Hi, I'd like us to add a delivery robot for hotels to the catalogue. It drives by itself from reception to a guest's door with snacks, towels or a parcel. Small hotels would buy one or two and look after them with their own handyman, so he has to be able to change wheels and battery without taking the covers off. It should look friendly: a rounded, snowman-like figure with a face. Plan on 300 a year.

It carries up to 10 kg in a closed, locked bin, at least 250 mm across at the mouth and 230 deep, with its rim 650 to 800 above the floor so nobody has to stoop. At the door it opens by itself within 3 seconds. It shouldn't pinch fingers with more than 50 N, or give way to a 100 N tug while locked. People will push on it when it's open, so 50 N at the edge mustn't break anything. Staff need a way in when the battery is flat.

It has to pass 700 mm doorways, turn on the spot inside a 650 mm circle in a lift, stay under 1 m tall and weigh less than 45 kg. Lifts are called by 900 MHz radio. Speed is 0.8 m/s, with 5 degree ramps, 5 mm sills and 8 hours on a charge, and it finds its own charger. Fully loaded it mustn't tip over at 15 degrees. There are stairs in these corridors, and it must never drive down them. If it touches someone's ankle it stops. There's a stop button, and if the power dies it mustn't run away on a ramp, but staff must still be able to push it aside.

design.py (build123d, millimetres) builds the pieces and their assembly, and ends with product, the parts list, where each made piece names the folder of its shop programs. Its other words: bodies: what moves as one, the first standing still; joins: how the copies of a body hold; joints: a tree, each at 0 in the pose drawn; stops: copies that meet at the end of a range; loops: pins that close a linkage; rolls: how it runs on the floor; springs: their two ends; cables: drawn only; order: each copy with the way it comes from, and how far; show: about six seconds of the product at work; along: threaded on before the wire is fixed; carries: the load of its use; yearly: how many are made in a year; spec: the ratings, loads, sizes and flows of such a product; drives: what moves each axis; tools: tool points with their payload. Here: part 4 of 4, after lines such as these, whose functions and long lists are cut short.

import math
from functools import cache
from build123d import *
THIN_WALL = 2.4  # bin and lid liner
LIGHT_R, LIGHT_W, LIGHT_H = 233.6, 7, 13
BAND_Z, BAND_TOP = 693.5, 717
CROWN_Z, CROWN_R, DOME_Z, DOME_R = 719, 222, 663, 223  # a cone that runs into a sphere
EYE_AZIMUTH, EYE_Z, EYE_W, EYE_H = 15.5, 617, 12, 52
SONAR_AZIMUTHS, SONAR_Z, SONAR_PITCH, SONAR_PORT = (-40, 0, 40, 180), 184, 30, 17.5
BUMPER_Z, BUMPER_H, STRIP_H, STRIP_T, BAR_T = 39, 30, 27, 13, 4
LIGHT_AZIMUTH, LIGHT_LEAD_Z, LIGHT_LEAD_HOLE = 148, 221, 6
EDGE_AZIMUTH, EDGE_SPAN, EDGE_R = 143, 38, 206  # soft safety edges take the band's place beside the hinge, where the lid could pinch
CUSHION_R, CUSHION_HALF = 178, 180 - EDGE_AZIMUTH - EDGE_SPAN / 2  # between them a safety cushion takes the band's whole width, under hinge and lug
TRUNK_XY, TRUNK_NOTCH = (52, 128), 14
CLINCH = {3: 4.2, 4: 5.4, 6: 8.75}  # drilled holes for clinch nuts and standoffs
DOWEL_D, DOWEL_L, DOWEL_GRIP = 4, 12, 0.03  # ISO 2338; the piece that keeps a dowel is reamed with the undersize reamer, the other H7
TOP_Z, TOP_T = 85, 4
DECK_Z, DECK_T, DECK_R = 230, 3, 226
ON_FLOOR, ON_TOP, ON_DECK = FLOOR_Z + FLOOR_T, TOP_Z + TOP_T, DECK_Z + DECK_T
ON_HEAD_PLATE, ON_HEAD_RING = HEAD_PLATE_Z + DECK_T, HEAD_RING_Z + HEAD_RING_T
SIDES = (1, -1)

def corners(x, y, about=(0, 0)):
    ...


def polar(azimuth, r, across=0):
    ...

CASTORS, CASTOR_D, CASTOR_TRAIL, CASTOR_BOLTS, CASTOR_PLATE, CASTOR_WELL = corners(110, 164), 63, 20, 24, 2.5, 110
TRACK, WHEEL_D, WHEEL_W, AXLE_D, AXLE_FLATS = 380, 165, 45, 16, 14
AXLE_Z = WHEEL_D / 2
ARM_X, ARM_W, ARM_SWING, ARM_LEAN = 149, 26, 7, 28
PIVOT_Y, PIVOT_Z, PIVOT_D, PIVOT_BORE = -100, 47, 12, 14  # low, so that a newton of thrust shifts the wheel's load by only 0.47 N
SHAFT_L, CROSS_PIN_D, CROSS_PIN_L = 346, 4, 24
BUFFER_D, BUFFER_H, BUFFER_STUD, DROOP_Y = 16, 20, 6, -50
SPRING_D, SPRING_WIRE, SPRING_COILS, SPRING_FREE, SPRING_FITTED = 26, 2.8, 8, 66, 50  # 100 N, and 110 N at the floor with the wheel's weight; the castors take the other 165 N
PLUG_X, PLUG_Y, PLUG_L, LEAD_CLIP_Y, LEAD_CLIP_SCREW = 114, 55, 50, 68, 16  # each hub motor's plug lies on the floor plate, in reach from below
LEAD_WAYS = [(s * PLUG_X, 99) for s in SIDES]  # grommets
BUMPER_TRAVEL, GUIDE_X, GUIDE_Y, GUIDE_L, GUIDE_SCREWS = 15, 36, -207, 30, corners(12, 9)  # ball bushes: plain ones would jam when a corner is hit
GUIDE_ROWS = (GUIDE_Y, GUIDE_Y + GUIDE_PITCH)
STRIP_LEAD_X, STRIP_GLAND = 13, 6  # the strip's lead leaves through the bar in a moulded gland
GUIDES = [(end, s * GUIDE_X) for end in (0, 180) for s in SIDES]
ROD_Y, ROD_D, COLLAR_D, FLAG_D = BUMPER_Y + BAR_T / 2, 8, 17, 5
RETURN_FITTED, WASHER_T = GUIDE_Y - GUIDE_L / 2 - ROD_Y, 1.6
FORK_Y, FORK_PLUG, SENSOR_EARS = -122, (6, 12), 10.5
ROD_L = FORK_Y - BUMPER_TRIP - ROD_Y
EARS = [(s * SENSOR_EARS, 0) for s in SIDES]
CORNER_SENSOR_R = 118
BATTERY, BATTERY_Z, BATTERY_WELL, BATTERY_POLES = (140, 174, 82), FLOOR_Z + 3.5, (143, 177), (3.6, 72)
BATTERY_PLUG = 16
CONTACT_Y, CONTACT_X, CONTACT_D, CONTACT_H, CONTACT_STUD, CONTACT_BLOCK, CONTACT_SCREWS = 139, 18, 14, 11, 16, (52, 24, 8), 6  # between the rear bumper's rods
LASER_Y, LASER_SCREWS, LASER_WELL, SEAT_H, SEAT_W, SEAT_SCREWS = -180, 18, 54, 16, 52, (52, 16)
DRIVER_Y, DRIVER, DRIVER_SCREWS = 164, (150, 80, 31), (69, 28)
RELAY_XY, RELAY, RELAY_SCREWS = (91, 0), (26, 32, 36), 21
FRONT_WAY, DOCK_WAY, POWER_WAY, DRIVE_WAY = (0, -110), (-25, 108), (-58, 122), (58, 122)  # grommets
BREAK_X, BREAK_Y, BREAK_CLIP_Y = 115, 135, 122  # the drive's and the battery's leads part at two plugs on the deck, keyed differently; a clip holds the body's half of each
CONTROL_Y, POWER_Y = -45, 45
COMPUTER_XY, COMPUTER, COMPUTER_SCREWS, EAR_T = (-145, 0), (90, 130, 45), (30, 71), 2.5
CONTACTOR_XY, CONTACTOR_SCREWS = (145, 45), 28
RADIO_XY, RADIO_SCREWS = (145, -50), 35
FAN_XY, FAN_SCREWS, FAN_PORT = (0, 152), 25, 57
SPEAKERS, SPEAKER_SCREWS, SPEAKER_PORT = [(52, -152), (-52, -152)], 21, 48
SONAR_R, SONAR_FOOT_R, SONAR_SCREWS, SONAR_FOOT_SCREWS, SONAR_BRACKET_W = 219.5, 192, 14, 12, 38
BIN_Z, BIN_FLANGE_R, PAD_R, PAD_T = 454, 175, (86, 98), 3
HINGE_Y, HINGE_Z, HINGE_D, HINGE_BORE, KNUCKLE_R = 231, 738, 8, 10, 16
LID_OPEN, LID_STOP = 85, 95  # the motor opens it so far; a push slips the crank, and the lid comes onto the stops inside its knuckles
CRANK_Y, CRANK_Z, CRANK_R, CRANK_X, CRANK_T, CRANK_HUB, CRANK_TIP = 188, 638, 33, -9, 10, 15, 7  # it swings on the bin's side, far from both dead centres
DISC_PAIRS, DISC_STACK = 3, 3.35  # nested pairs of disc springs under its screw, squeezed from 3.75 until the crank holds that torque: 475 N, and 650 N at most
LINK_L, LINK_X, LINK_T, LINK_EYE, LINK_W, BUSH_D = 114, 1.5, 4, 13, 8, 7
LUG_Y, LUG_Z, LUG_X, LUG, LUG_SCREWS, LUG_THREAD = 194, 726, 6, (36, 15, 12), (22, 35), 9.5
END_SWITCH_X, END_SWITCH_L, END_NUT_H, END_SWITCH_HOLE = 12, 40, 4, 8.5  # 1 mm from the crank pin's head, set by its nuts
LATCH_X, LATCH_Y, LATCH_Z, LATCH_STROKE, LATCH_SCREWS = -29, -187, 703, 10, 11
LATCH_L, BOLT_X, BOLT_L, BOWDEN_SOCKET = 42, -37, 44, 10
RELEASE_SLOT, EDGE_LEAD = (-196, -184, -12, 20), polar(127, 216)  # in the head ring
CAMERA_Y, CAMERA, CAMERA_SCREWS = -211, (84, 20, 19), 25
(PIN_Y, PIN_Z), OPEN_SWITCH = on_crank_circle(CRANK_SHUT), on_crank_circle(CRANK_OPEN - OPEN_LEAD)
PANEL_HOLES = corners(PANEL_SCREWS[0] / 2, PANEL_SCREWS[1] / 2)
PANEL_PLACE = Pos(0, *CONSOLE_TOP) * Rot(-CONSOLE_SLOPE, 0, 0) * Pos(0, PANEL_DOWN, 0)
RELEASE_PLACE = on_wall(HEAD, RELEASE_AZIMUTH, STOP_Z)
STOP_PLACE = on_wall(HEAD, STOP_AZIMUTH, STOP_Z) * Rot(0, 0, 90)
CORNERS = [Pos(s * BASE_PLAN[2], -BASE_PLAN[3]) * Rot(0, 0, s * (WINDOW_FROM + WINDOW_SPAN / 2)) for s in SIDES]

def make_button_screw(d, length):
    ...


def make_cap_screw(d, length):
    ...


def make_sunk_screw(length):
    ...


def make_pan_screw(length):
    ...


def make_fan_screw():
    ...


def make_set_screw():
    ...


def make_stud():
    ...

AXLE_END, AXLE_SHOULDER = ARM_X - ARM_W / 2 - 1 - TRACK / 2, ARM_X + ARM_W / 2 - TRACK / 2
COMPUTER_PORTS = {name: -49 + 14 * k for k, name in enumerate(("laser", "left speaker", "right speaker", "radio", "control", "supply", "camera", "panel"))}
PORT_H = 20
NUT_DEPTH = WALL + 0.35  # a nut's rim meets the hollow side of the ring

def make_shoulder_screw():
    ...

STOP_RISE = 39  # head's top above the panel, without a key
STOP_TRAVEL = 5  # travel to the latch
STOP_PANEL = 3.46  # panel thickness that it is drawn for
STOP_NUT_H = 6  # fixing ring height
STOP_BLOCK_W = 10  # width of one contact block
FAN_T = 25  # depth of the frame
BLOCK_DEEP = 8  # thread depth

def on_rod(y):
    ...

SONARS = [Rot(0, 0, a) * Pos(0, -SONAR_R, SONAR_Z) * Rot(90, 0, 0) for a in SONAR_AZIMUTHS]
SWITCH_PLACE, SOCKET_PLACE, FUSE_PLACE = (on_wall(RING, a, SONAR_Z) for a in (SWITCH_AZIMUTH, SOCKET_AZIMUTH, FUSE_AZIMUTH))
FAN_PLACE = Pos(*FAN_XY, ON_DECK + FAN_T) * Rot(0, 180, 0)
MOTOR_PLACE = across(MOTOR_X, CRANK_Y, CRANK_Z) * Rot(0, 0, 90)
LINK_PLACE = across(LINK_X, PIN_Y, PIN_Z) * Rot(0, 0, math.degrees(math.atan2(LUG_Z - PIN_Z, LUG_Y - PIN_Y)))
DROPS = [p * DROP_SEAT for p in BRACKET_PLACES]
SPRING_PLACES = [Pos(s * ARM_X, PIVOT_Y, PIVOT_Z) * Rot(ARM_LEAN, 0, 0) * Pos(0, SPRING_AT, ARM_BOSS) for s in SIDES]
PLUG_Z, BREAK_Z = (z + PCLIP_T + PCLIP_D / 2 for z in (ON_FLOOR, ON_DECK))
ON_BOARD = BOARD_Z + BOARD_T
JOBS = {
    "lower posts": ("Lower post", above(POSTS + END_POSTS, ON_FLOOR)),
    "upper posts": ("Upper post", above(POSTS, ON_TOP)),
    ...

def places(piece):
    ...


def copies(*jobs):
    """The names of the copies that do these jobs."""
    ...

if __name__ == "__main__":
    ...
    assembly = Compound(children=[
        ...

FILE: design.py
        *[p * make_set_screw() for p in places("Set screw M5x8")],  # Set screw M5x8
        *[p * make_stud() for p in places("Stud M6x30")],  # Stud M6x30
        *[p * make_shoulder_screw() for p in places("Shoulder screw")],  # Shoulder screw
        *[p * make_cap_screw(6, 35) for p in places("Cap screw M6x35")],  # Cap screw M6x35
        *[p * make_cap_screw(5, 30) for p in places("Cap screw M5x30")],  # Cap screw M5x30
        *[p * make_fan_screw() for p in places("Fan screw")],  # Fan screw
        *[p * make_button_screw(6, 16) for p in places("Button screw M6x16")],  # Button screw M6x16
        *[p * make_button_screw(6, 12) for p in places("Button screw M6x12")],  # Button screw M6x12
        *[p * make_button_screw(5, 14) for p in places("Button screw M5x14")],  # Button screw M5x14
        *[p * make_button_screw(4, 6) for p in places("Button screw M4x6")],  # Button screw M4x6
        *[p * make_button_screw(4, 8) for p in places("Button screw M4x8")],  # Button screw M4x8
        *[p * make_button_screw(4, 10) for p in places("Button screw M4x10")],  # Button screw M4x10
        *[p * make_button_screw(4, 12) for p in places("Button screw M4x12")],  # Button screw M4x12
        *[p * make_button_screw(4, 16) for p in places("Button screw M4x16")],  # Button screw M4x16
        *[p * make_sunk_screw(10) for p in places("Sunk screw M4x10")],  # Sunk screw M4x10
        *[p * make_sunk_screw(16) for p in places("Sunk screw M4x16")],  # Sunk screw M4x16
        *[p * make_sunk_screw(20) for p in places("Sunk screw M4x20")],  # Sunk screw M4x20
        *[p * make_pan_screw(5) for p in places("Pan screw M3x5")],  # Pan screw M3x5
        *[p * make_pan_screw(6) for p in places("Pan screw M3x6")],  # Pan screw M3x6
        *[p * make_pan_screw(8) for p in places("Pan screw M3x8")],  # Pan screw M3x8
        *[p * make_pan_screw(10) for p in places("Pan screw M3x10")],  # Pan screw M3x10
    ])


# ---------------------------------------------------------------- pieces
PITCH = {3: 0.5, 4: 0.7, 5: 0.8, 6: 1, 8: 1, 20: 1, 22: 1.5}


def made(material, finish, *names):
    return {name: {"folder": name.lower().replace(" ", "_"), "material": material, "finish": finish} for name in names}


def bought(name, material, finish, grams, **more):
    return {"bought": name, "material": material, "finish": finish, "grams": grams, **more}


def threads(d, points, start, end, male=False):
    return [{"male": male, "d": d, "pitch": PITCH[d], "from": [x, y, start], "to": [x, y, end]} for x, y in points]


AXIS = [(0, 0)]
HUB = "hub servo motor 6.5 inch, 24 V 150 W, 4 N m, 1024-line encoder, solid tyre 165 x 45"
CASTOR = "swivel castor, top plate 60 x 60, 63 x 22 polyurethane, 50 kg"
GEARMOTOR = "worm gear motor 24 V 10 rpm, 3.5 N m, 58 x 40, shaft 8 mm"
LATCH = "solenoid bolt 12 V 0.6 A, stroke 10 mm, with return spring and release cable socket"
STOP = "emergency stop button 22 mm, 30 mm head, twist release, 2 NC, on a 3 mm curved shell"
FAN = "axial fan 60 x 60 x 25, 12 V, 38 m3/h"
SPEAKER = "full-range loudspeaker 52 x 52 x 32, 8 ohm, 5 W"
LASER = "2D laser scanner 12 V 3 W, 25 m, 270 degrees"
BUFFER = "rubber stop buffer 16 x 20, stud M6 x 6"
SWITCH, SOCKET = "panel main switch 24 V 30 A, M20", "charging socket 2-pole 30 V 5 A, M20, with cap"
STANDARD = {"Button screw": "ISO7380", "Cap screw": "ISO4762", "Pan screw": "ISO7045", "Sunk screw": "ISO10642"}

PIECES = {
    **made("ABS", "white plastic", "Skirt", "Laser sill", "Wheel guard", "Base ring", "Head shell", "Crown"),
    **made("ABS", "#45b8f2 paint", "Torso"),
    **made("ABS", "#b8bbbc plastic", "Head band"),
    **made("ABS", "light grey plastic", "Bin", "Lid liner"),
    **made("resin", "black plastic", "Eye", "Smile", "Bow tie"),
    **made("acrylic", "#3a0d10 plastic", "Corner window"),
    **made("mild steel S235", "zinc steel", "Floor plate", "Belly plate", "Top plate", "Link", "Motor bracket", "Bearing bracket", "Striker", "Head stay"),
    **made("structural steel S355", "zinc steel", "Spring tower", "Bumper bar"),
    **made("steel DC01", "zinc steel", "Battery strap", "Laser seat", "Sonar bracket"),
    **made("aluminium 5052-H32", "aluminium", "Deck", "Head plate", "Head ring", "Lid backing", "Striker backing"),
    **made("aluminium 6061-T6", "aluminium", "Lower post", "Upper post", "Swing arm", "Axle cap", "Pivot block", "Hinge leaf", "Lid leaf", "Link lug"),
    **made("aluminium 6063-T6", "aluminium", "Upright"),
    **made("stainless steel 303", "stainless steel", "Hinge pin", "Crank spindle"),
    **made("stainless steel 420", "stainless steel", "Pivot shaft"),
    **made("case-hardening steel 16MnCr5", "blackened steel", "Bumper rod"),
    **made("brass C360", "brass", "Crank"),
    **made("brass C360", "nickel", "Charging contact"),
    **made("acetal (POM)", "black plastic", "Contact block", "Tip foot"),
    **made("spring steel", "zinc steel", "Wheel spring", "Bumper spring"),
    **made("foam", "dark grey foam", "Battery mat", "Bin pad"),
    **made("FR4", "green", "Control board", "Power board"),
    "Hub axle": bought(HUB, "steel", "steel", 90),
    "Hub stator": bought(HUB, "electrical steel", "dark steel", 1000),
    "Hub winding": bought(HUB, "copper", "copper", 170),
    "Hub encoder": bought(HUB, "FR4", "green plastic", 15),
    "Hub magnet ring": bought(HUB, "steel", "nickel", 290),
    "Hub shell": bought(HUB, "aluminium", "black paint", 360),
    "Hub cover": bought(HUB, "aluminium", "black paint", 130),
    "Hub bearing": bought(HUB, "steel", "steel", 39),
    "Tyre": bought(HUB, "rubber", "black rubber", 400),
    "Castor plate": bought(CASTOR, "zinc steel", "zinc steel", 110),
    "Castor fork": bought(CASTOR, "zinc steel", "zinc steel", 130),
    "Castor wheel": bought(CASTOR, "polyurethane on nylon", "grey plastic", 60),
    "Lid gearbox": bought(GEARMOTOR, "zinc alloy", "zinc alloy", 230, threads=threads(4, corners(24, 15, (-11, 0)), 0, -6)),
    "Lid motor": bought(GEARMOTOR, "nickel steel", "nickel", 160),
    "Lid motor tags": bought(GEARMOTOR, "brass", "brass", 0.22),
    "Lid motor shaft": bought(GEARMOTOR, "steel", "steel", 18.7),
    "Latch solenoid": bought(LATCH, "zinc steel", "zinc steel", 70, threads=threads(3, [(s * LATCH_SCREWS, 0) for s in SIDES], 0, 4.5)),
    "Latch bolt": bought(LATCH, "steel", "steel", 9),
    "End switch": bought("inductive proximity switch M8 x 1 x 40, 12 V, 2 mm range", "brass", "nickel", 12, threads=threads(8, AXIS, 0, END_SWITCH_L, True)),
    "Switch nut": bought("thin nut M8 x 1, 13 across flats", "brass", "nickel", 3, threads=threads(8, AXIS, 0, END_NUT_H)),
    "Bumper switch": bought("slotted optical switch 5 V, 6 mm slot", "plastic", "black plastic", 3),
    "Drop sensor": bought("infrared time-of-flight drop sensor 5 V, 4 degree beam, 100 Hz, switching output", "plastic", "black plastic", 4),
    "Corner sensor": bought("infrared range sensor 5 V, 0.8 m", "plastic", "black plastic", 12, threads=threads(3, EARS, 0, -7)),
    "Sonar": bought("ultrasonic range sensor 5 V, 40 kHz, serial bus", "plastic", "#8b8e92 plastic", 16, threads=threads(3, [(s * SONAR_SCREWS, 0) for s in SIDES], 0, 7)),
    "Laser base": bought(LASER, "aluminium", "dark grey paint", 110, threads=threads(3, corners(LASER_SCREWS, LASER_SCREWS), 0, 6)),
    "Laser head": bought(LASER, "PC", "black plastic", 50),
    "Depth camera": bought("depth camera USB 5 V 2.5 W, 84 x 20 x 19", "aluminium", "black plastic", 45, threads=threads(3, [(s * CAMERA_SCREWS, 0) for s in SIDES], 0, 6)),
    "Battery": bought("lithium-ion battery pack 24 V 20 Ah with protection board (BMS), thermistor, XT60 socket and pull strap", "plastic", "blue plastic", 4000),
    "Wheel driver": bought("two-channel servo driver 24 V, 15 A rated and 30 A peak, CAN, with quick-stop input", "aluminium", "black paint", 430),
    "Brake relay": bought("flange relay, 4 NC contacts 15 A, coil 24 V 0.9 W", "plastic", "black plastic", 70),
    "Motor plug": bought("keyed in-line plug and socket 16 x 50, 3 poles 25 A and 8 signal poles", "plastic", "black plastic", 25),
    "Power plug": bought("keyed in-line plug and socket 16 x 50, 2 poles 40 A, touch-proof", "plastic", "black plastic", 25),
    "Safety cushion": bought("foam safety bumper with contact mat, 23 thick, 4-wire, self-adhesive, made to outline", "foam", "#b8bbbc rubber", 35),
    "Safety edge": bought("hollow safety edge 26 x 23, EPDM, 8k2, self-adhesive, made to length", "rubber EPDM", "#b8bbbc rubber", 45),
    "Release lock": bought("key release lock M20 with Bowden cable, 10 mm pull", "zinc alloy", "chrome", 70, threads=threads(20, AXIS, -12, 0, True)),
    "Main fuse": bought("panel fuse holder M20, with fuse 10 x 38, 30 A DC", "plastic", "black plastic", 30, threads=threads(20, AXIS, -12, 0, True)),
    "Contactor": bought("DC contactor 24 V 50 A, coil 24 V 2 W, with auxiliary contact", "plastic", "black plastic", 160),
    "Computer": bought("fanless navigation computer 12 V 15 W with Wi-Fi, inertial unit and audio amplifier", "aluminium", "dark grey paint", 750),
    "Radio": bought("cellular and 900 MHz lift radio, USB 5 V 2 W, with aerial", "aluminium", "black paint", 110),
    "Touch panel": bought("touch panel 4.3 inch, USB 5 V 2 W", "plastic", "black plastic", 120, threads=threads(3, PANEL_HOLES, 0, 5.5)),
    "Light ring": bought("self-adhesive LED strip 13 x 7 in a PVC diffuser, blue, 12 V 6 W", "PVC", "#4d5f6e plastic", 150),
    "Main switch": bought(SWITCH, "plastic", "black plastic", 22, threads=threads(20, AXIS, -12, 0, True)),
    "Charge socket": bought(SOCKET, "plastic", "black plastic", 20, threads=threads(20, AXIS, -12, 0, True)),
    "Panel nut": bought("panel ring nut M20 x 1", "PA6", "black plastic", 1, threads=threads(20, AXIS, -NUT_DEPTH - 4, -NUT_DEPTH)),
    "Stop button body": bought(STOP, "pa6", "yellow plastic", 14, threads=threads(22, AXIS, -13, -0.5, True)),
    "Stop button head": bought(STOP, "pa6", "red plastic", 9),
    "Stop button nut": bought(STOP, "pa6", "grey plastic", 4, threads=threads(22, AXIS, -STOP_PANEL - STOP_NUT_H, -STOP_PANEL)),
    "Stop button contacts": bought(STOP, "pa6", "grey plastic", 28),
    "Fan frame": bought(FAN, "pbt, glass-filled", "black plastic", 37.7),
    "Fan rotor": bought(FAN, "pbt, glass-filled, on a steel ring magnet", "dark grey plastic", 26),
    "Fan leads": bought(FAN, "copper wire in pvc", "red and black plastic", 0.17),
    "Speaker frame": bought(SPEAKER, "zinc steel", "zinc steel", 67),
    "Speaker magnet": bought(SPEAKER, "hard ferrite", "black ferrite", 37),
    "Speaker cone": bought(SPEAKER, "paper", "black paper", 1.4, flexible=True),
    "Speaker terminals": bought(SPEAKER, "tinned brass on fibre board", "tin", 0.4),
    "Bumper strip": bought("hollow safety edge 27 x 13, EPDM, 8k2, self-adhesive, made to length, lead at the back", "rubber EPDM", "black rubber", 190),
    "Lid seal": bought("rubber lip profile 8 x 14, lip 1.2, EPDM 50 Shore A, 5 N a metre, self-adhesive, cut to length", "rubber EPDM", "black rubber", 37),
    "Lid stop": bought("self-adhesive rubber stop 16 x 14", "rubber", "black rubber", 3),
    "Buffer stud": bought(BUFFER, "zinc steel", "zinc steel", 4.5, threads=threads(6, AXIS, 0, -BUFFER_STUD, True)),
    "Buffer rubber": bought(BUFFER, "rubber", "black rubber", 4),
    "Pivot bush": bought("flanged plain bush 12 x 14 x 9, flange 20, plastic", "filled pa6 with solid lubricant", "dark grey plastic", 0.77),
    "Hinge bush": bought("flanged plain bush 8 x 10 x 7.5, flange 15, plastic", "filled pa6 with solid lubricant", "dark grey plastic", 0.45),
    "Spindle bearing": bought("self-aligning two-bolt flange bearing, bore 8, holes 31, plastic", "filled pa6 with solid lubricant", "dark grey plastic", 4.5),
    "Stop pin": bought("hardened dowel pin 5 m6 x 20, steel, ISO 8734", "hardened steel, 60 HRC", "ground steel", 3.08),
    "Cross pin": bought("spring pin 4 x 24, slotted, ISO 8752", "spring steel", "oiled spring steel", 1.41),
    "Ball bush": bought("housed linear ball bush 8, block 34 x 30 x 22, 274 N", "aluminium", "aluminium", 52, threads=threads(4, GUIDE_SCREWS, 0, BLOCK_DEEP)),
    "Disc spring": bought("disc spring DIN 2093 A, 10 x 5.2 x 0.5, 325 N", "spring steel 51CrV4", "phosphated, dark grey", 0.22, flexible=True),
    "Lead clip": bought("nylon P-clip 16 mm, 10 wide, M4, black", "pa6", "black plastic", 1.2, flexible=True),
    "Small bush": bought("flanged plain bush 5 x 7 x 5, flange 11, plastic", "filled pa6 with solid lubricant", "dark grey plastic", 0.2),
    "Grommet": bought("rubber grommet for a 20 mm hole, 20 x 15, 3 mm panel", "rubber", "black rubber", 2.17, flexible=True),
    "Wide grommet": bought("rubber grommet for a 35 mm hole, 35 x 28, 3 mm panel", "rubber", "black rubber", 5, flexible=True),
    "Clip 6": {"bought": "DIN6799 6", "flexible": True},
    "Dowel": {"bought": f"ISO2338 {DOWEL_D}x{DOWEL_L}"},
    "Skirt standoff": bought("male-female hexagon standoff M4 x 40 + 8, 7 across flats, brass", "brass", "brass", 14.43, threads=threads(4, AXIS, -1.05, -8, True) + threads(4, AXIS, 40, 32)),
    "Band standoff": bought("hexagon standoff M4 x 20, female-female, 7 across flats, brass", "brass", "brass", 5.57, threads=threads(4, AXIS, 0, 10) + threads(4, AXIS, 20, 10)),
    "Shoulder screw": bought("shoulder screw 5 x 6, M4, 12.9", "alloy steel 12.9", "blackened steel", 3.4, threads=threads(4, AXIS, -2, -8, True)),
    "Board standoff": {"bought": "STANDOFF M3x10"},
    **{f"Clinch nut M{d}": {"bought": f"CLINCH M{d}"} for d in CLINCH},
    "Washer M8": {"bought": "ISO7089 M8"},
    "Fan screw": {"bought": "TAPPING 5.5x13"},
    "Nut M5": {"bought": "ISO4032 M5"},
    "Stud M6x30": {"bought": "ROD M6x30"},
    "Set screw M5x8": {"bought": "ISO4026 M5x8"},
    **{piece: {"bought": f"{norm} {piece.split()[-1]}"} for piece, _ in JOBS.values() for kind, norm in STANDARD.items() if piece.startswith(kind)},
}


# ---------------------------------------------------------------- bodies, joins and joints
def numbers(piece, *which):
    return [f"{piece}-{k}" for k in which]


def each(k, *pieces):
    return [f"{piece}-{k}" for piece in pieces]


def hub_inside(k):
    return [*each(k, "Hub axle", "Hub stator", "Hub encoder"), *numbers("Hub winding", k, k + 2)]


def hub_outside(k):
    return [*each(k, "Hub magnet ring", "Hub shell", "Hub cover", "Tyre"), *numbers("Hub bearing", k, k + 2)]


def buffer(k):
    return each(k, "Buffer stud", "Buffer rubber")


def xyz(place, x=0, y=0, z=0):
    return [round(v, 3) for v in (place * Pos(x, y, z)).position]


def way_of(place, x=0, y=0, z=1):
    return [round(v, 4) for v in (place * Pos(x, y, z)).position - place.position]


HANDS, BUMPERS, FOUR = ((1, "left", 1), (2, "right", -1)), ((1, "front", 1), (2, "rear", -1)), (1, 2, 3, 4)
ON_ROD = ("Bumper rod", "Washer M8", "Clip 6")
BODIES = {
    "chassis": [],
    **{f"{hand} arm": [*each(k, "Swing arm", "Axle cap"), *numbers("Pivot bush", 2 * k - 1, 2 * k), *copies(f"{hand} cap screws"), *buffer(k + 2), *hub_inside(k)] for k, hand, _ in HANDS},
    **{f"{hand} wheel": hub_outside(k) for k, hand, _ in HANDS},
    **{f"castor fork {k}": [f"Castor fork-{k}"] for k in FOUR},
    **{f"castor wheel {k}": [f"Castor wheel-{k}"] for k in FOUR},
    **{f"{end} bumper": [*each(k, "Bumper bar", "Bumper strip"), *each(2 * k - 1, *ON_ROD), *each(2 * k, *ON_ROD), *copies(f"{end} bar screws")] for k, end, _ in BUMPERS},
    "lid": [*each(1, "Crown", "Lid liner", "Lid backing", "Lid seal", "Link lug", "Striker", "Striker backing"), *copies("lid leaves", "lid leaf bushes", "stop pins", "lid leaf screws", "lug screws", "lug pin", "striker screws")],
    "crank": [*each(1, "Crank", "Crank spindle", "Lid motor shaft"), *copies("set screw", "clamp screw", "discs", "crank pin")],  # the crank slips on the spindle if the lid is forced or blocked; one body
    "link": ["Link-1", *copies("link bushes")],
    "latch bolt": ["Latch bolt-1"],
    "stop button": ["Stop button head-1"],
    "fan rotor": ["Fan rotor-1"],
}

# Every screw in metal is set with medium threadlocker, the crank's clamp screw once its slip is set; the threadlocker is no join here
# The plastic bushes are sold oversize for their H7 bores, and are drawn as they lie once pressed in
JOINS = [
    *[[name, "Deck-1", "press"] for name in copies("deck nuts", "board standoffs")],
    *[[name, "Top plate-1", "press"] for name in copies("castor nuts", "tower nuts")],
    *[[name, "Head plate-1", "press"] for name in copies("neck nuts")],
    *[[name, f"{piece}-{k // 2 + 1}", "press"] for job, piece in (("stay nuts", "Head stay"), ("sonar nuts", "Sonar bracket"), ("drop nuts", "Sonar bracket")) for k, name in enumerate(copies(job))],
    *[[name, f"{piece}-{k // 2 + 1}", "press"] for job, piece in (("pivot bushes", "Swing arm"), ("lid leaf bushes", "Lid leaf"), ("leaf dowels", "Hinge leaf")) for k, name in enumerate(copies(job))],
    *[[*each(k, *pair), "press"] for pair in (("Dowel", "Pivot block"), ("Stop pin", "Lid leaf")) for k in (1, 2)], ["Cross pin-1", "Pivot block-1", "press"], ["Cross pin-1", "Pivot shaft-1", "press"],
    *[[name, "Link-1", "press"] for name in copies("link bushes")],
    ["Crank-1", "Crank spindle-1", "clamp"], *[[clip, plug, "clamp"] for clip, plug in zip(copies("lead clips", "break clips"), copies("motor plugs", "power plugs"))],
    *[[name, plate, "snap"] for job, plate in (("top grommets", "Top plate-1"), ("deck grommets", "Deck-1"), ("neck grommet", "Head plate-1")) for name in copies(job)],
    *[[f"Clip 6-{k}", f"Bumper rod-{k}", "snap"] for k in FOUR],
    *[[clip, pin, "snap"] for clip, pin in zip(copies("hinge clips"), copies("hinge pins"))],
    *[[f"Bumper strip-{k}", f"Bumper bar-{k}", "glue"] for k in (1, 2)],
    *[[f"{piece}-{k}", shell, "glue"] for piece, shell in (("Corner window", "Skirt-1"), ("Wheel guard", "Laser sill-1")) for k in (1, 2)],
    *[[name, "Head shell-1", "glue"] for name in ("Eye-1", "Eye-2", "Smile-1")],
    *[[name, "Head band-1", "glue"] for name in copies("lid feet")], *[[name, "Head ring-1", "glue"] for name in copies("safety edges")],
    ["Bow tie-1", "Torso-1", "glue"], ["Light ring-1", "Base ring-1", "glue"], ["Crown-1", "Lid liner-1", "glue"], ["Lid seal-1", "Lid liner-1", "glue"],
    ["Safety cushion-1", "Head ring-1", "glue"], ["Lid backing-1", "Lid liner-1", "glue"],
    ["Striker backing-1", "Lid liner-1", "glue"], *[[*each(k, "Battery mat", "Belly plate"), "glue"] for k in (1, 2)], ["Bin pad-1", "Head plate-1", "glue"],
]


def hinge(name, on, moves, at, axis=(1, 0, 0), **more):
    return {"name": name, "type": "hinge", "on": on, "moves": moves, "at": list(at), "axis": list(axis), **more}


def slide(name, moves, at, axis, travel, **more):
    return {"name": name, "type": "slide", "on": "chassis", "moves": moves, "at": list(at), "axis": list(axis), "range": [0, travel], **more}


JOINTS = [
    *[hinge(f"{hand} suspension", "chassis", f"{hand} arm", (s * ARM_X, PIVOT_Y, PIVOT_Z), range=[-ARM_SWING, ARM_SWING]) for _, hand, s in HANDS],
    *[hinge(f"{hand} wheel", f"{hand} arm", f"{hand} wheel", (s * TRACK / 2, 0, AXLE_Z)) for _, hand, s in HANDS],
    *[hinge(f"castor swivel {k}", "chassis", f"castor fork {k}", (x, y, TOP_Z), (0, 0, 1)) for k, (x, y) in zip(FOUR, CASTORS)],
    *[hinge(f"castor wheel {k}", f"castor fork {k}", f"castor wheel {k}", (x, y + CASTOR_TRAIL, CASTOR_D / 2)) for k, (x, y) in zip(FOUR, CASTORS)],
    *[slide(f"{end} bumper", f"{end} bumper", (0, s * GUIDE_Y, BUMPER_Z), (0, s, 0), BUMPER_TRAVEL) for _, end, s in BUMPERS],
    slide("latch", "latch bolt", (LATCH_X, LATCH_Y, LATCH_Z), (-1, 0, 0), LATCH_STROKE),
    hinge("lid", "chassis", "lid", (0, HINGE_Y, HINGE_Z), (-1, 0, 0), range=[0, LID_STOP], after={"latch": LATCH_STROKE}),
    hinge("lid crank", "chassis", "crank", (CRANK_X, CRANK_Y, CRANK_Z)),  # the motor turns it 106 degrees; it has no stop of its own, so the link never bears more than its slip
    hinge("lid link", "crank", "link", (LINK_X, PIN_Y, PIN_Z)),
    slide("stop button", "stop button", xyz(STOP_PLACE, z=STOP_RISE), way_of(STOP_PLACE, z=-1), STOP_TRAVEL),
    hinge("fan", "chassis", "fan rotor", xyz(FAN_PLACE), (0, 0, 1)),
]


# ---------------------------------------------------------------- order of assembly
def put(names, way=(0, 0, 1), travel=60, **more):
    return {"put": [names] if isinstance(names, str) else list(names), "from": list(way), "travel": travel, **more}


def fit(job, travel=35, sign=1, only=slice(None)):
    """Steps that bring the copies of a job in along their own axes."""
    ways = {}
    for name, place in list(zip(copies(job), JOBS[job][1]))[only]:
        ways.setdefault(tuple(way_of(place, z=sign)), []).append(name)
    return [put(names, way, travel) for way, names in ways.items()]


def group(name, first, *steps):
    return {"group": name, "steps": [{"put": [first] if isinstance(first, str) else first}, *steps]}


def one(k):
    return slice(k - 1, k)


def two(k):
    return slice(2 * k - 2, 2 * k)


def drive_module(k, hand, _):
    return [group(f"{hand} fork", f"Pivot block-{k}", *fit("pivot dowels", only=one(k))), put(f"@{hand} fork"),
            group(f"{hand} drive", f"Swing arm-{k}", *fit("pivot bushes", 12, only=two(k)), put(buffer(k + 2), SPRING_WAY), put(hub_inside(k) + hub_outside(k), BELOW, 170), put(f"Axle cap-{k}", BELOW), *fit(f"{hand} cap screws", 70)),
            put(buffer(k)), put(f"@{hand} drive", travel=170), *plug_unit(f"{hand} plug", f"Lead clip-{k}", f"Motor plug-{k}")]


def plug_unit(name, clip, plug):
    return [group(name, clip, put(plug, (0, -1, 0))), put(f"@{name}")]


def spring_unit(k, hand, _):
    return [put(f"Wheel spring-{k}", SPRING_WAY), group(f"{hand} tower", f"Spring tower-{k}", put(buffer(k + 4), way_of(SPRING_PLACES[0], z=-1))), put(f"@{hand} tower", SPRING_WAY, 100)]


def sonar_unit(k):
    return [group(f"sonar {k}", f"Sonar bracket-{k}", *fit("sonar nuts", only=two(k)), *fit("drop nuts", 15, only=two(k)), put(f"Sonar-{k}", way_of(SONARS[k - 1])), *fit("sonar screws", only=two(k)),
                  *fit("drop sensors", only=one(k)), *fit("drop sensor screws", only=two(k))),
            {"put": [f"@sonar {k}"], "path": [way_of(SONARS[k - 1], z=-20), [0, 0, -110]]}]


def leaf_unit(k, side, *steps):
    return [group(f"{side} leaf {k}", copies(f"{side} leaves")[k - 1], *steps), put(f"@{side} leaf {k}")]


def panel_unit(k, name, place):
    return [put(name, way_of(place)), put(f"Panel nut-{k}", way_of(place, z=-1))]


BELOW = (0, 0, -1)
STOP_WAY, SPRING_WAY = way_of(STOP_PLACE, z=-1), way_of(SPRING_PLACES[0])
# Light ring, bumper strips and lid seal come off the roll and are stuck on along their seats; here each is put on whole
# The chassis is built from above and wired before a shell goes on. Castors, hub motors and battery are changed from below, with all covers on
ORDER = [
    {"put": ["Floor plate-1"]}, *fit("lower posts"), *fit("floor post screws"),
    *fit("guides"), *fit("guide screws"), *fit("rods", ROD_L, -1), *fit("rod washers"), put(copies("rod clips")), *fit("return springs", sign=-1),
    *[put(copies("bumper switches")[two(k)], (0, s, 0), 20) for k, _, s in BUMPERS], *fit("bumper switch screws"),
    group("contacts", "Contact block-1", *fit("contacts", sign=-1), *fit("contact nuts")), put("@contacts"), *fit("contact block screws"),
    *[step for k in (1, 2) for step in (group(f"belly {k}", f"Belly plate-{k}", put(f"Battery mat-{k}")), put(f"@belly {k}", BELOW))], *fit("belly screws"), *fit("tip feet", sign=-1), *fit("tip foot screws"),
    *[step for hand in HANDS for step in drive_module(*hand)], put("Pivot shaft-1", (1, 0, 0), SHAFT_L + 70), *fit("pivot screws"), *fit("cross pin"), *fit("lead clip screws"),
    *[step for k, end, s in BUMPERS for step in (put(f"Bumper bar-{k}", (0, -s, 0), 260), *fit(f"{end} bar screws"), put(f"Bumper strip-{k}", (0, -s, 0), 260))],
    group("running gear", "Top plate-1", *fit("castor nuts"), *fit("tower nuts"), *fit("top grommets"),
          *[put(each(k, "Castor plate", "Castor fork", "Castor wheel"), BELOW, 90) for k in FOUR], *fit("castor screws", 85), *fit("corner sensors", sign=-1), *fit("corner sensor screws"),
          group("laser", "Laser seat-1", put(each(1, "Laser base", "Laser head")), *fit("laser screws")), put("@laser"), *fit("seat screws"),
          put(each(1, "Wheel driver", "Brake relay")), *fit("driver screws"), *fit("relay screws"), *fit("skirt standoffs")),
    put("@running gear", travel=180), *fit("top post screws"), *[step for hand in HANDS for step in spring_unit(*hand)], *fit("tower screws"),
    put("Battery-1", travel=150), put(numbers("Battery strap", 1, 2)), *fit("strap screws"), *fit("studs"), *fit("upper posts"),
    group("skirt", "Skirt-1", put(numbers("Corner window", 1, 2), BELOW)), put("@skirt", travel=200),
    group("sill", "Laser sill-1", put(numbers("Wheel guard", 1, 2))), put("@sill", travel=120), *fit("sill screws"),
    group("deck", "Deck-1", *fit("deck nuts"), *fit("board standoffs", sign=-1), *fit("deck grommets", 60), put("Base ring-1", travel=120), *fit("ring screws"),
          *[step for k in FOUR for step in sonar_unit(k)], *fit("sonar foot screws"),
          *panel_unit(1, "Main switch-1", SWITCH_PLACE), *panel_unit(2, "Charge socket-1", SOCKET_PLACE), *panel_unit(3, "Main fuse-1", FUSE_PLACE),
          *[put(each(k, "Speaker frame", "Speaker magnet", "Speaker cone", "Speaker terminals"), BELOW, 140) for k in (1, 2)], *fit("speaker screws"),
          put(each(1, "Control board", "Power board")), *fit("board screws"), put(each(1, "Computer", "Contactor", "Radio")), *fit("computer screws"), *fit("contactor screws"), *fit("radio screws"),
          *plug_unit("drive plug", "Lead clip-3", "Power plug-1"), *plug_unit("battery plug", "Lead clip-4", "Power plug-2"), *fit("break clip screws"),
          put(each(1, "Fan frame", "Fan rotor", "Fan leads")), *fit("fan screws"), *fit("uprights"), *fit("upright foot screws"), put("Light ring-1", travel=240)),
    put("@deck", travel=120), *fit("deck post screws"),
    group("head plate", "Head plate-1", *fit("neck nuts"), *fit("neck grommet"), put("Bin pad-1")), put("@head plate"), *fit("upright head screws"),
    group("torso", "Torso-1", put("Bow tie-1", (0, 1, 0)), put("Touch panel-1", way_of(PANEL_PLACE)), *fit("panel screws")), put("@torso", travel=240),
    group("face", "Head shell-1", *[put(f"Eye-{k}", [*polar(s * EYE_AZIMUTH, -1), 0]) for k, _, s in HANDS], put("Smile-1", (0, 1, 0)), *panel_unit(4, "Release lock-1", RELEASE_PLACE),
          put(each(1, "Stop button body", "Stop button head"), way_of(STOP_PLACE)), put("Stop button nut-1", STOP_WAY), put("Stop button contacts-1", STOP_WAY)),
    put("@face"), *[step for k in FOUR for step in (group(f"stay {k}", f"Head stay-{k}", *fit("stay nuts", only=two(k))), put(f"@stay {k}", travel=240))], *fit("neck screws"),
    group("head ring", "Head ring-1", put("Depth camera-1"), put(each(1, "Latch solenoid", "Latch bolt")), *fit("head unit screws"), *fit("band standoffs"), *fit("standoff screws"),
          *[step for k in (1, 2) for step in leaf_unit(k, "band", *fit("leaf dowels", only=two(k)))], put("Motor bracket-1", BELOW), *fit("motor bracket screws"),
          put(each(1, "Lid gearbox", "Lid motor", "Lid motor tags", "Lid motor shaft"), (-1, 0, 0)), *fit("motor screws"),
          put("Crank spindle-1", (1, 0, 0)), *fit("set screw", 15), put("Crank-1", (1, 0, 0)), *[step for k in range(2 * DISC_PAIRS) for step in fit("discs", 10, (-1) ** (k // 2), one(k + 1))], *fit("clamp screw"),
          group("link", "Link-1", *fit("link bushes")), put("@link", way_of(LINK_PLACE, 1, 0, 0), 130), *fit("crank pin"),
          put("Bearing bracket-1", (1, 0, 0)), *fit("bearing bracket screws"), *fit("open switch"), *fit("open switch nuts", only=one(1)), {"put": copies("open switch nuts")[1:], "path": [[-5, 0, 0], [0, -40, 0]]},
          put("Spindle bearing-1", (1, 0, 0)), *fit("bearing screws"), *fit("safety edges"), put("Safety cushion-1", travel=70)),
    put("@head ring", travel=170), *fit("stay top screws"),
    group("band", "Head band-1", *fit("lid feet"), *fit("shut switch"), *fit("shut switch nuts")), put("@band"), put("Bin-1", travel=290), *fit("rim screws"),
    group("lid frame", "Lid backing-1", *[step for k in (1, 2) for step in leaf_unit(k, "lid", *fit("lid leaf bushes", only=two(k)), *fit("stop pins", only=one(k)))],
          put("Link lug-1", BELOW), *fit("lug screws"), *fit("lid leaf screws")),
    group("lid", "Lid liner-1", put("Striker backing-1"), put("Striker-1", BELOW), *fit("striker screws"), put("Lid seal-1", BELOW), put("@lid frame", travel=70), put("Crown-1", travel=90)),
    put("@lid", aside={"Latch bolt-1": [-LATCH_STROKE, 0, 0]}), *fit("hinge pins", 45, -1), put(copies("hinge clips")), *fit("lug pin", 130),
]


# ---------------------------------------------------------------- wiring
# Sockets on the two boards: x, y on the board, and the height of the plug
SOCKET_ROW, SOCKET_PITCH, SMALL_PLUG = 32, 12, 6

FRONT_ROW = ("right corner", "right drop", "right rear bumper", "right front bumper", "front sonars", "front drop", "left front bumper", "left rear bumper", "left drop", "left corner")
REAR_ROW = ("computer", "supply", "fan", "wheel driver", "rear sonar", "light ring", "latch", "lid motor", "lid shut", "lid open")
CONTROL_SOCKETS = {name: ((k - 4.5) * SOCKET_PITCH, s * SOCKET_ROW, SMALL_PLUG) for s, row in ((-1, FRONT_ROW), (1, REAR_ROW)) for k, name in enumerate(row)}
CONTROL_SOCKETS |= {"rear drop": (58, 17, SMALL_PLUG), "lid edge": (58, 3, SMALL_PLUG), "rear strip": (-23, -18, SMALL_PLUG), "front strip": (-12, -18, SMALL_PLUG)}
POWER_SOCKETS = {"battery": (-14, 29, 10.5), "drive": (14, 29, 10.5), "dock": (-36, 29, 10.5), "charger": (-51, 29, 10.5), "charge": (-61, 12, 11),
                 "computer": (-52, -SOCKET_ROW, 7), "control": (-34, -SOCKET_ROW, 7),
                 **{name: (x, -SOCKET_ROW, SMALL_PLUG) for name, x in (("run", 16), ("stop", 30), ("brake", 41), ("coil", 53))}}
POLE_PITCH, BEND = 2 * BATTERY_POLES[0], 3.6  # of the battery plugs; a cable's bend radius in diameters


def lead(d, *points, finish="black rubber", start="chassis", bend=BEND):
    """A cable that runs straight from corner to corner and bends round each."""
    points = [Vector(*p) for p in points]
    ways = [(b - a).normalized() for a, b in zip(points, points[1:])]
    reach = [0, *[bend * d * math.tan(math.radians(a.get_angle(b)) / 2) for a, b in zip(ways, ways[1:])], 0]
    through = []
    for k, way in enumerate(ways):
        a, b = points[k] + way * reach[k], points[k + 1] - way * reach[k + 1]
        through += [(p, way) for p in ([a, b] if (b - a).dot(way) > 1 else [a if k == 0 else b if k == len(ways) - 1 else (a + b) / 2])]
    return {"d": d, "finish": finish, "through": [[start if k < 3 else "chassis", [round(v, 2) for v in p], [round(v, 3) for v in way]] for k, (p, way) in enumerate(through)]}


def rise(xy, low, high):
    return [(*xy, low), (*xy, high)]


def from_control(name, high):
    x, y, plug = CONTROL_SOCKETS[name]
    return rise((x, CONTROL_Y + y), ON_BOARD + plug, high)


def from_power(name, high, pole=0):
    x, y, plug = POWER_SOCKETS[name]
    return rise((x + pole * POLE_PITCH / 2, POWER_Y + y), ON_BOARD + plug, high)


def lane(way, azimuth, r=4.6):
    """A cable's place in a grommet."""
    x, y = polar(azimuth, r)
    return way[0] + x, way[1] + y


def to_port(name, high):
    x, y, z = COMPUTER_XY[0] + COMPUTER[0] / 2 + 4, COMPUTER_XY[1] + COMPUTER_PORTS[name], ON_DECK + PORT_H
    return [(x + 17, y, high), (x + 17, y, z), (x, y, z)]


def into(place, x, y, z, way, run=25):
    """The last straight of a cable that ends at a point of a unit."""
    return [xyz(place, x + run * way[0], y + run * way[1], z + run * way[2]), xyz(place, x, y, z)]


def down_the_front(name, place, low):
    """Down one of the twelve lanes round the laser's lead."""
    return [*from_control(name, 266), *rise(lane(FRONT_WAY, 15 + 30 * place, 5.4), 266, low)]


def sensor_lead(name, place, low, *rest):
    return lead(2.5, *down_the_front(name, place, low), *rest, finish="grey rubber")


def strip_lead(end, s, place, *way):
    """From a bumper's strip, with a bight that takes up the stroke."""
    x = s * STRIP_LEAD_X
    return lead(2.5, (x, s * ROD_Y, BUMPER_Z), *rise((x, s * GUIDE_ROWS[1]), BUMPER_Z, 70), *way, *down_the_front(f"{end} strip", place, 70)[::-1], finish="grey rubber", start=f"{end} bumper")


def to_break(side, end, pole, high):
    """Down to one pole of a power plug: at the rear end from the base, at the front end from the body."""
    x, y = side * (BREAK_X + 3 * pole), BREAK_Y + end * PLUG_L / 2
    return [*rise((x, y + end * 19), high, BREAK_Z), (x, y, BREAK_Z)]


def through_deck(way, azimuth, start, end):
    return rise(lane(way, azimuth, 9.5), start, end)


def to_drop(k):
    return into(DROPS[k], 0, 6, 5, (0, 1, 0), 20)


def floor_leads(hand, s, corner):
    x, y, lanes = s * (GUIDE_X + FORK_PLUG[0]), FORK_Y + FORK_PLUG[1], range(4) if s > 0 else range(11, 7, -1)
    return [sensor_lead(f"{hand} front bumper", lanes[0], 58, *rise((x, y), 58, ON_FLOOR + 6)),
            sensor_lead(f"{hand} corner", lanes[1], 70, (s * 60, -180, 70), (s * 85, -207, 70), *into(corner, -s * 15, -CORNER_SENSOR_R, 70, (-s, 0, 0))),
            sensor_lead(f"{hand} drop", lanes[2], 175, *to_drop(1 + s)),
            sensor_lead(f"{hand} rear bumper", lanes[3], 62, (s * 78, -100, 62), (s * 78, 95, 62), *rise((x, -y), 62, ON_FLOOR + 6))]


def to_driver(x, high):
    return rise((x, DRIVER_Y - 32), high, DRIVER_PLUGS)


def motor_leads(hand, s):
    """Motor and encoder lead: a slack loop from the axle to the plug, and on from there to the driver."""
    cables = []
    for d, z, aside, high, terminal in ((5, 2.2, -2.4, 150, 54), (3.5, -2.6, 2.4, 162, 38)):
        x, z = s * (PLUG_X + aside), AXLE_Z + z
        cables += [lead(d, (s * (TRACK / 2 + AXLE_END), 0, z), (x, 0, z), *rise((x, -38), z, PLUG_Z), (x, PLUG_Y - PLUG_L / 2, PLUG_Z), start=f"{hand} arm"),
                   lead(d, (x, PLUG_Y + PLUG_L / 2, PLUG_Z), *rise((x, LEAD_WAYS[0][1]), PLUG_Z, high), *to_driver(s * terminal, high))]
    return cables


def down_the_neck(place, low):
    """From the rear of the head, beside the bin and through the head plate, in one of eight lanes."""
    xy = lane(TRUNK_XY, 45 * place, 5.3)
    return [(xy[0] + 8, xy[1] + 20, 560), *rise(xy, 490, low)]


def round_the_bin(z):
    return [(*polar(a, 166), z) for a in (25, 50, 75, 100, 125)]


def sonar_side(k, s, run=22):
    return into(SONARS[k], s * 25, 0, 5, (s, 0, 0), run)


POLE_Z, CONTACTOR_Z, DRIVER_PLUGS, RELAY_TOP = BATTERY_Z + BATTERY[2] + BATTERY_PLUG, ON_DECK + 48, ON_TOP + DRIVER[2] + 6, ON_TOP + RELAY[2]
EDGE_MIDDLE = (ON_HEAD_RING + BAND_TOP) / 2
RED = "red rubber"

# Rails. 24 V: battery 20 Ah, battery plug, 30 A main fuse, main switch, power board (J1). Dock contacts and charging socket come in through a 5 A fuse and an ideal diode each,
#   with a bleeder, and go to the battery's side of the main switch (J9): it charges while switched off, and nothing runs then. One sense line tells dock from plug, and the plug bars driving.
#   24 V drive, 13 A rated and 24 A peak: power board (J2), contactor, drive plug, wheel driver; from there one motor lead and one encoder lead to each hub motor, through its plug.
#   24 V lid, 2 A fuse: stop button, control board, lid motor (bridge with 1.1 A limit, and a shunt by which a blocked lid is reversed; a second, separate limit stops it in shutting alone).
#   12 V, 5 A converter on the power board, loaded with 4.3 A at most: computer (3 A fuse; laser, camera, touch panel, radio and speakers on its ports) and control board (2 A fuse).
#   From the control board: latch, light ring and fan (a transistor each), the lid's two end switches, and its two safety edges and the cushion in a row, which reverse it.
#   5 V, 1 A converter on the control board: its 3.3 V regulator, four bumper switches, two bumper strips, four drop sensors, two corner sensors and four sonars.
#   It commands the driver over CAN; a bumper's switch or strip raises an interrupt, which sends the quick stop at once.
#   Stop button: one contact cuts the lid motor's 24 V, which the controller sees. The other opens the driver's quick-stop input, which brakes the wheels in 0.4 s,
#   and starts the power board's timer, which drops the contactor after 0.55 s. The brake relay hangs on the contactor's auxiliary contact, with no store of its own:
#   it shorts both motors' windings once the drives are cut, and never before. Under 17 V the contactor is dropped at once, so without power the brake is on within 50 ms:
#   from 0.8 m/s the robot then stops in about 0.24 m, creeps at under 0.2 m/s on a 5 degree ramp, and can be pushed slowly.
# The base's loom ends above the deck, in the two power plugs and in small plugs on the boards. No plug has leads to both base and body, and each passes its grommet
# The leads are tied to posts, uprights and stays. The battery's have the slack to draw it out below, the base's loom to be fed through the deck as that comes down; ties and slack are left out
CABLES = [
    lead(4.5, *rise((-BATTERY_POLES[0], BATTERY_POLES[1]), POLE_Z, 166), *through_deck(POWER_WAY, 180, 166, 278), *to_break(-1, 1, -1, 278), finish=RED),
    lead(4.5, *rise(BATTERY_POLES, POLE_Z, 160), *through_deck(POWER_WAY, 225, 164, 284), *to_break(-1, 1, 1, 284)),
    lead(4.5, *to_break(-1, -1, -1, 280)[::-1], *through_deck(POWER_WAY, 275, 280, SONAR_Z), *into(FUSE_PLACE, 4, 0, -45, (0, 0, -1), 25), finish=RED),
    lead(4.5, *to_break(-1, -1, 1, 289)[::-1], (-BREAK_X, 44, 289), (-45, 44, 289), *from_power("battery", 289, -1)[::-1]),
    lead(4.5, *into(FUSE_PLACE, -4, 0, -45, (0, 0, -1), 20)[::-1], *into(SWITCH_PLACE, 4, 0, -26, (0, 0, -1), 39), finish=RED),
    lead(4.5, *into(SWITCH_PLACE, -4, 0, -26, (0, 0, -1), 30)[::-1], *through_deck(POWER_WAY, 100, SONAR_Z, 283), *from_power("battery", 283, 1)[::-1], finish=RED),
    lead(3.5, *into(SWITCH_PLACE, 4, 4.5, -26, (0, 0.5, -1), 30)[::-1], *through_deck(POWER_WAY, 140, 205, 295), *from_power("charge", 295)[::-1], finish=RED),
    lead(4.5, *from_power("drive", 305, -1), *rise((CONTACTOR_XY[0], CONTACTOR_XY[1] - 11), 305, CONTACTOR_Z), finish=RED),
    lead(4.5, *rise((CONTACTOR_XY[0], CONTACTOR_XY[1] + 11), CONTACTOR_Z, 300), *to_break(1, -1, 1, 300), finish=RED),
    lead(4.5, *from_power("drive", 282, 1), (BREAK_X, 44, 282), *to_break(1, -1, -1, 282)),
    lead(4.5, *to_break(1, 1, 1, 278)[::-1], *through_deck(DRIVE_WAY, 140, 278, 178), *to_driver(6, 178), finish=RED),
    lead(4.5, *to_break(1, 1, -1, 284)[::-1], *through_deck(DRIVE_WAY, 185, 284, 184), *to_driver(-8, 184)),
    *[lead(2.5, *rise((s * CONTACT_X, CONTACT_Y), ON_FLOOR + CONTACT_STUD, 64), *rise(lane(DOCK_WAY, 45 + 20 * s), 64, 195), *through_deck(POWER_WAY, 45 + 10 * s, 195, 270), *from_power("dock", 270, 0.7 * s)[::-1], finish=colour)
      for s, colour in ((1, RED), (-1, "black rubber"))],
    lead(4, *into(SOCKET_PLACE, 0, 0, -22, (0, 0, -1), 30)[::-1], (40, 175, 174), (-30, 150, 170), *through_deck(POWER_WAY, 0, 172, 275), *from_power("charger", 275)[::-1]),
    lead(3.5, *from_power("coil", 264), (100, 13, 264), (CONTACTOR_XY[0] - 35, CONTACTOR_XY[1], 264), (CONTACTOR_XY[0] - 20, CONTACTOR_XY[1], 264)),  # coil and auxiliary contact
    lead(2.5, *from_power("brake", 275), *through_deck(DRIVE_WAY, 15, 275, 200), *rise((RELAY_XY[0], RELAY_XY[1] - 12), 170, RELAY_TOP)),
    *[lead(4, *rise((RELAY_XY[0] + s * 6, RELAY_XY[1] + 6), RELAY_TOP, high), *[(x, 117, high) for x in way], *to_driver(s * 46, high))
      for s, high, way in ((1, 150, ()), (-1, 143, (10, -30)))],  # one brake lead to each motor's terminals
    lead(2.5, *from_power("run", 290), *through_deck(DRIVE_WAY, 290, 290, 192), *to_driver(-22, 192), finish="yellow rubber"),
    lead(3.5, *from_power("control", 266), *from_control("supply", 266)[::-1]),
    lead(3.5, *from_power("computer", 282), *to_port("supply", 282)),
    lead(3, *from_control("computer", 278), *to_port("control", 278)),
    lead(3, *from_control("wheel driver", 295), *through_deck(DRIVE_WAY, 255, 295, 171), *to_driver(22, 171), finish="grey rubber"),
    lead(2.5, *from_control("fan", 290), (FAN_XY[0], 100, 290), *[(FAN_XY[0], y, ON_DECK + FAN_T - 0.6) for y in (100, FAN_XY[1] - 42)]),
    lead(2.5, *from_control("rear sonar", 300), *through_deck(DRIVE_WAY, 222, 300, 200), (48, 190, 200), *sonar_side(3, -1), finish="grey rubber"),
    lead(2.5, *from_control("rear drop", 285), *through_deck(DRIVE_WAY, 335, 285, 198), *into(DROPS[3], 0, 0, 10, (0, 0, 1), 14), finish="grey rubber"),
    lead(2.5, *from_control("light ring", 310), *through_deck(DRIVE_WAY, 90, 310, 205), (*polar(LIGHT_AZIMUTH, 190), 205), *[(*polar(LIGHT_AZIMUTH, r), LIGHT_LEAD_Z) for r in (212, LIGHT_R)]),
    strip_lead("front", 1, 5), strip_lead("rear", -1, 6, (-78, 95, 70), (-78, -100, 70)),
    sensor_lead("front sonars", 7, 200, (-95, -88, 200), (-185, -110, SONAR_Z), *sonar_side(0, -1)),
    *[lead(2.5, *sonar_side(k, 1, 35)[::-1], *sonar_side(k + 1, -1, 35), finish="grey rubber") for k in (0, 1)],
    sensor_lead("front drop", 4, 190, (25, -108, 190), (20, -135, 178), *to_drop(1)),
    *[cable for (_, hand, s), corner in zip(HANDS, CORNERS) for cable in floor_leads(hand, s, corner) + motor_leads(hand, s)],
    lead(3.5, (0, LASER_Y + 25, 116), *rise(FRONT_WAY, 116, 284), (-45, -60, 284), *to_port("laser", 284)),
    *[lead(2.5, (x, y + 23, DECK_Z + 19.3), *rise((x, y + 36), DECK_Z + 19.3, high), (-35, -45, high), *to_port(f"{hand} speaker", high)) for (x, y), hand, high in zip(SPEAKERS, ("left", "right"), (290, 294))],
    lead(3, (RADIO_XY[0] - 22, RADIO_XY[1], 245), *rise((105, RADIO_XY[1]), 245, 325), *to_port("radio", 325)),
    lead(3.5, *into(PANEL_PLACE, 0, 0, -12, (0, 0, -1))[::-1], (-50, 70, 340), *to_port("panel", 320)),
    lead(3.5, *rise((0, CAMERA_Y), ON_HEAD_RING - 8, 660), *round_the_bin(645), *down_the_neck(1, 350), (20, 70, 345), *to_port("camera", 330)),
    lead(2.5, *rise((LATCH_X, LATCH_Y), ON_HEAD_RING - 6, 655), *round_the_bin(635), *down_the_neck(0, 335), *from_control("latch", 320)[::-1]),
    lead(2.5, *into(places("End switch")[0], 0, 0, END_SWITCH_L, (0, 0, 1), 50)[::-1], *round_the_bin(625)[1:], *down_the_neck(7, 340), *from_control("lid shut", 330)[::-1], finish="grey rubber"),
    lead(2.5, *into(places("End switch")[1], 0, 0, END_SWITCH_L, (0, 0, 1), 18)[::-1], *down_the_neck(5, 355), *from_control("lid open", 335)[::-1], finish="grey rubber"),
    lead(3, *into(MOTOR_PLACE, -100, 10.4, -16.5, (-1, 0, 0), 20)[::-1], (20, 160, 518), *down_the_neck(6, 360)[1:], *from_control("lid motor", 325)[::-1]),
    lead(2.5, *rise(EDGE_LEAD, ON_HEAD_RING, 665), (*polar(127, 154), 655), *down_the_neck(2, 345), *from_control("lid edge", 340)[::-1], finish="grey rubber"),
    *[lead(2.5, *[(*polar(180 + s * (CUSHION_HALF + a), r), EDGE_MIDDLE) for a, r in ((8, EDGE_R), (8, 192), (-0.15, 190))], finish="grey rubber") for s in SIDES],
    *[lead(2.5, *into(STOP_PLACE, s * STOP_BLOCK_W / 2, -13, -39, (0, -1, 0), 22 + 4 * s)[::-1], *down_the_neck(place, 325), *from_power("stop", 318 - 3 * s, -0.55 * s)[::-1], finish="yellow rubber") for s, place in ((1, 4), (-1, 3))],
    # The Bowden cable from the key release to the latch. With the bolt drawn, 25 N at the rim slips the crank and lifts the lid
    lead(4, *[(LATCH_X - LATCH_L / 2 - BOWDEN_SOCKET - run, LATCH_Y, LATCH_Z) for run in (0, 25)], *[(*polar(a, 196), LATCH_Z) for a in (-48, -68)], (-190, -15, LATCH_Z), (-190, 45, 668),
         *into(RELEASE_PLACE, 9, 0, -30, (1, 0, 0), 50), bend=10),
]

product = {
    "name": "Hotel delivery robot",
    "yearly": 300,
    "pieces": PIECES,
    "bodies": BODIES,
    "joins": JOINS,
    "joints": JOINTS,
    "loops": [{"between": ["link", "lid"], "at": [LINK_X, LUG_Y, LUG_Z], "axis": [1, 0, 0]}],
    "stops": [
        *[{"joint": f"{hand} suspension", "at": at, "between": pair} for k, hand, _ in HANDS
          for at, pair in ((-ARM_SWING, each(k, "Swing arm", "Buffer rubber")), (ARM_SWING, numbers("Buffer rubber", k + 2, k + 4)))],
        *[{"joint": f"{end} bumper", "at": at, "between": [f"{piece}-{2 * k}", f"Ball bush-{2 * k + row * len(GUIDES)}"]}
          for k, end, _ in BUMPERS for at, piece, row in ((0, "Washer M8", 1), (BUMPER_TRAVEL, "Bumper rod", 0))],
        {"joint": "lid", "at": 0, "between": ["Lid liner-1", "Lid stop-1"]},
        *[{"joint": "lid", "at": LID_STOP, "between": each(k, "Stop pin", "Hinge leaf")} for k in (1, 2)],
    ],
    "springs": [
        *[{"copy": f"Wheel spring-{k}", "from": [f"{hand} arm", xyz(p)], "to": ["chassis", xyz(p, z=SPRING_FITTED)]} for (k, hand, _), p in zip(HANDS, SPRING_PLACES)],
        *[{"copy": f"Bumper spring-{k}", "from": [f"{BUMPERS[k > 2][1]} bumper", xyz(p)], "to": ["chassis", xyz(p, z=RETURN_FITTED)]} for k, p in zip(FOUR, on_rod(ROD_Y))],
    ],
    "rolls": {"along": [0, -1, 0], "wheels": [*[[f"{hand} wheel", f"Tyre-{k}"] for k, hand, _ in HANDS], *[[f"castor wheel {k}", f"Castor wheel-{k}"] for k in FOUR]]},
    "drives": [
        *[{"joint": f"{hand} wheel", "by": each(k, "Hub stator", "Hub magnet ring"), "rated": 4, "peak": 10, "speed": 560} for k, hand, _ in HANDS],  # 0.8 m/s, reached at 0.5 m/s2; 0.3 m/s in reverse
        # The motor turns the crank, whose link gives the lid 6.3 N m when it is shut and heaviest, and over 3.9 all the way; the crank slips at the peak; rated at the lid
        {"joint": "lid", "by": ["Lid gearbox-1", "Lid motor shaft-1"], "rated": 3.5, "peak": 4.5, "speed": 35},
        {"joint": "latch", "by": ["Latch solenoid-1", "Latch bolt-1"], "rated": 5, "peak": 8, "speed": 100},
    ],
    "tools": [{"on": "Bin-1", "at": [0, 0, BIN_Z + THIN_WALL], "payload_kg": 10}],
    "carries": [{"on": ["Bin-1"], "newtons": 100}],
    "cables": CABLES,
    "order": ORDER,
    "show": [
        {"move": {"roll": 600}, "seconds": 1.2},
        {"move": {"latch": LATCH_STROKE}, "light": True, "seconds": 0.2},
        {"move": {"lid": LID_OPEN}, "seconds": 2.5},
        {"move": {"lid": LID_OPEN}, "light": True, "seconds": 0.8},
        {"move": {"lid": 0}, "seconds": 2.5},
        {"move": {"latch": 0}, "seconds": 0.2},
        {"move": {"roll": 0}, "seconds": 1.2},
    ],
    "spec": {"size": [None, None, DOME_Z + DOME_R], "grams": 40000, "volts": 24, "watts": 50, "run_hours": 8},
}
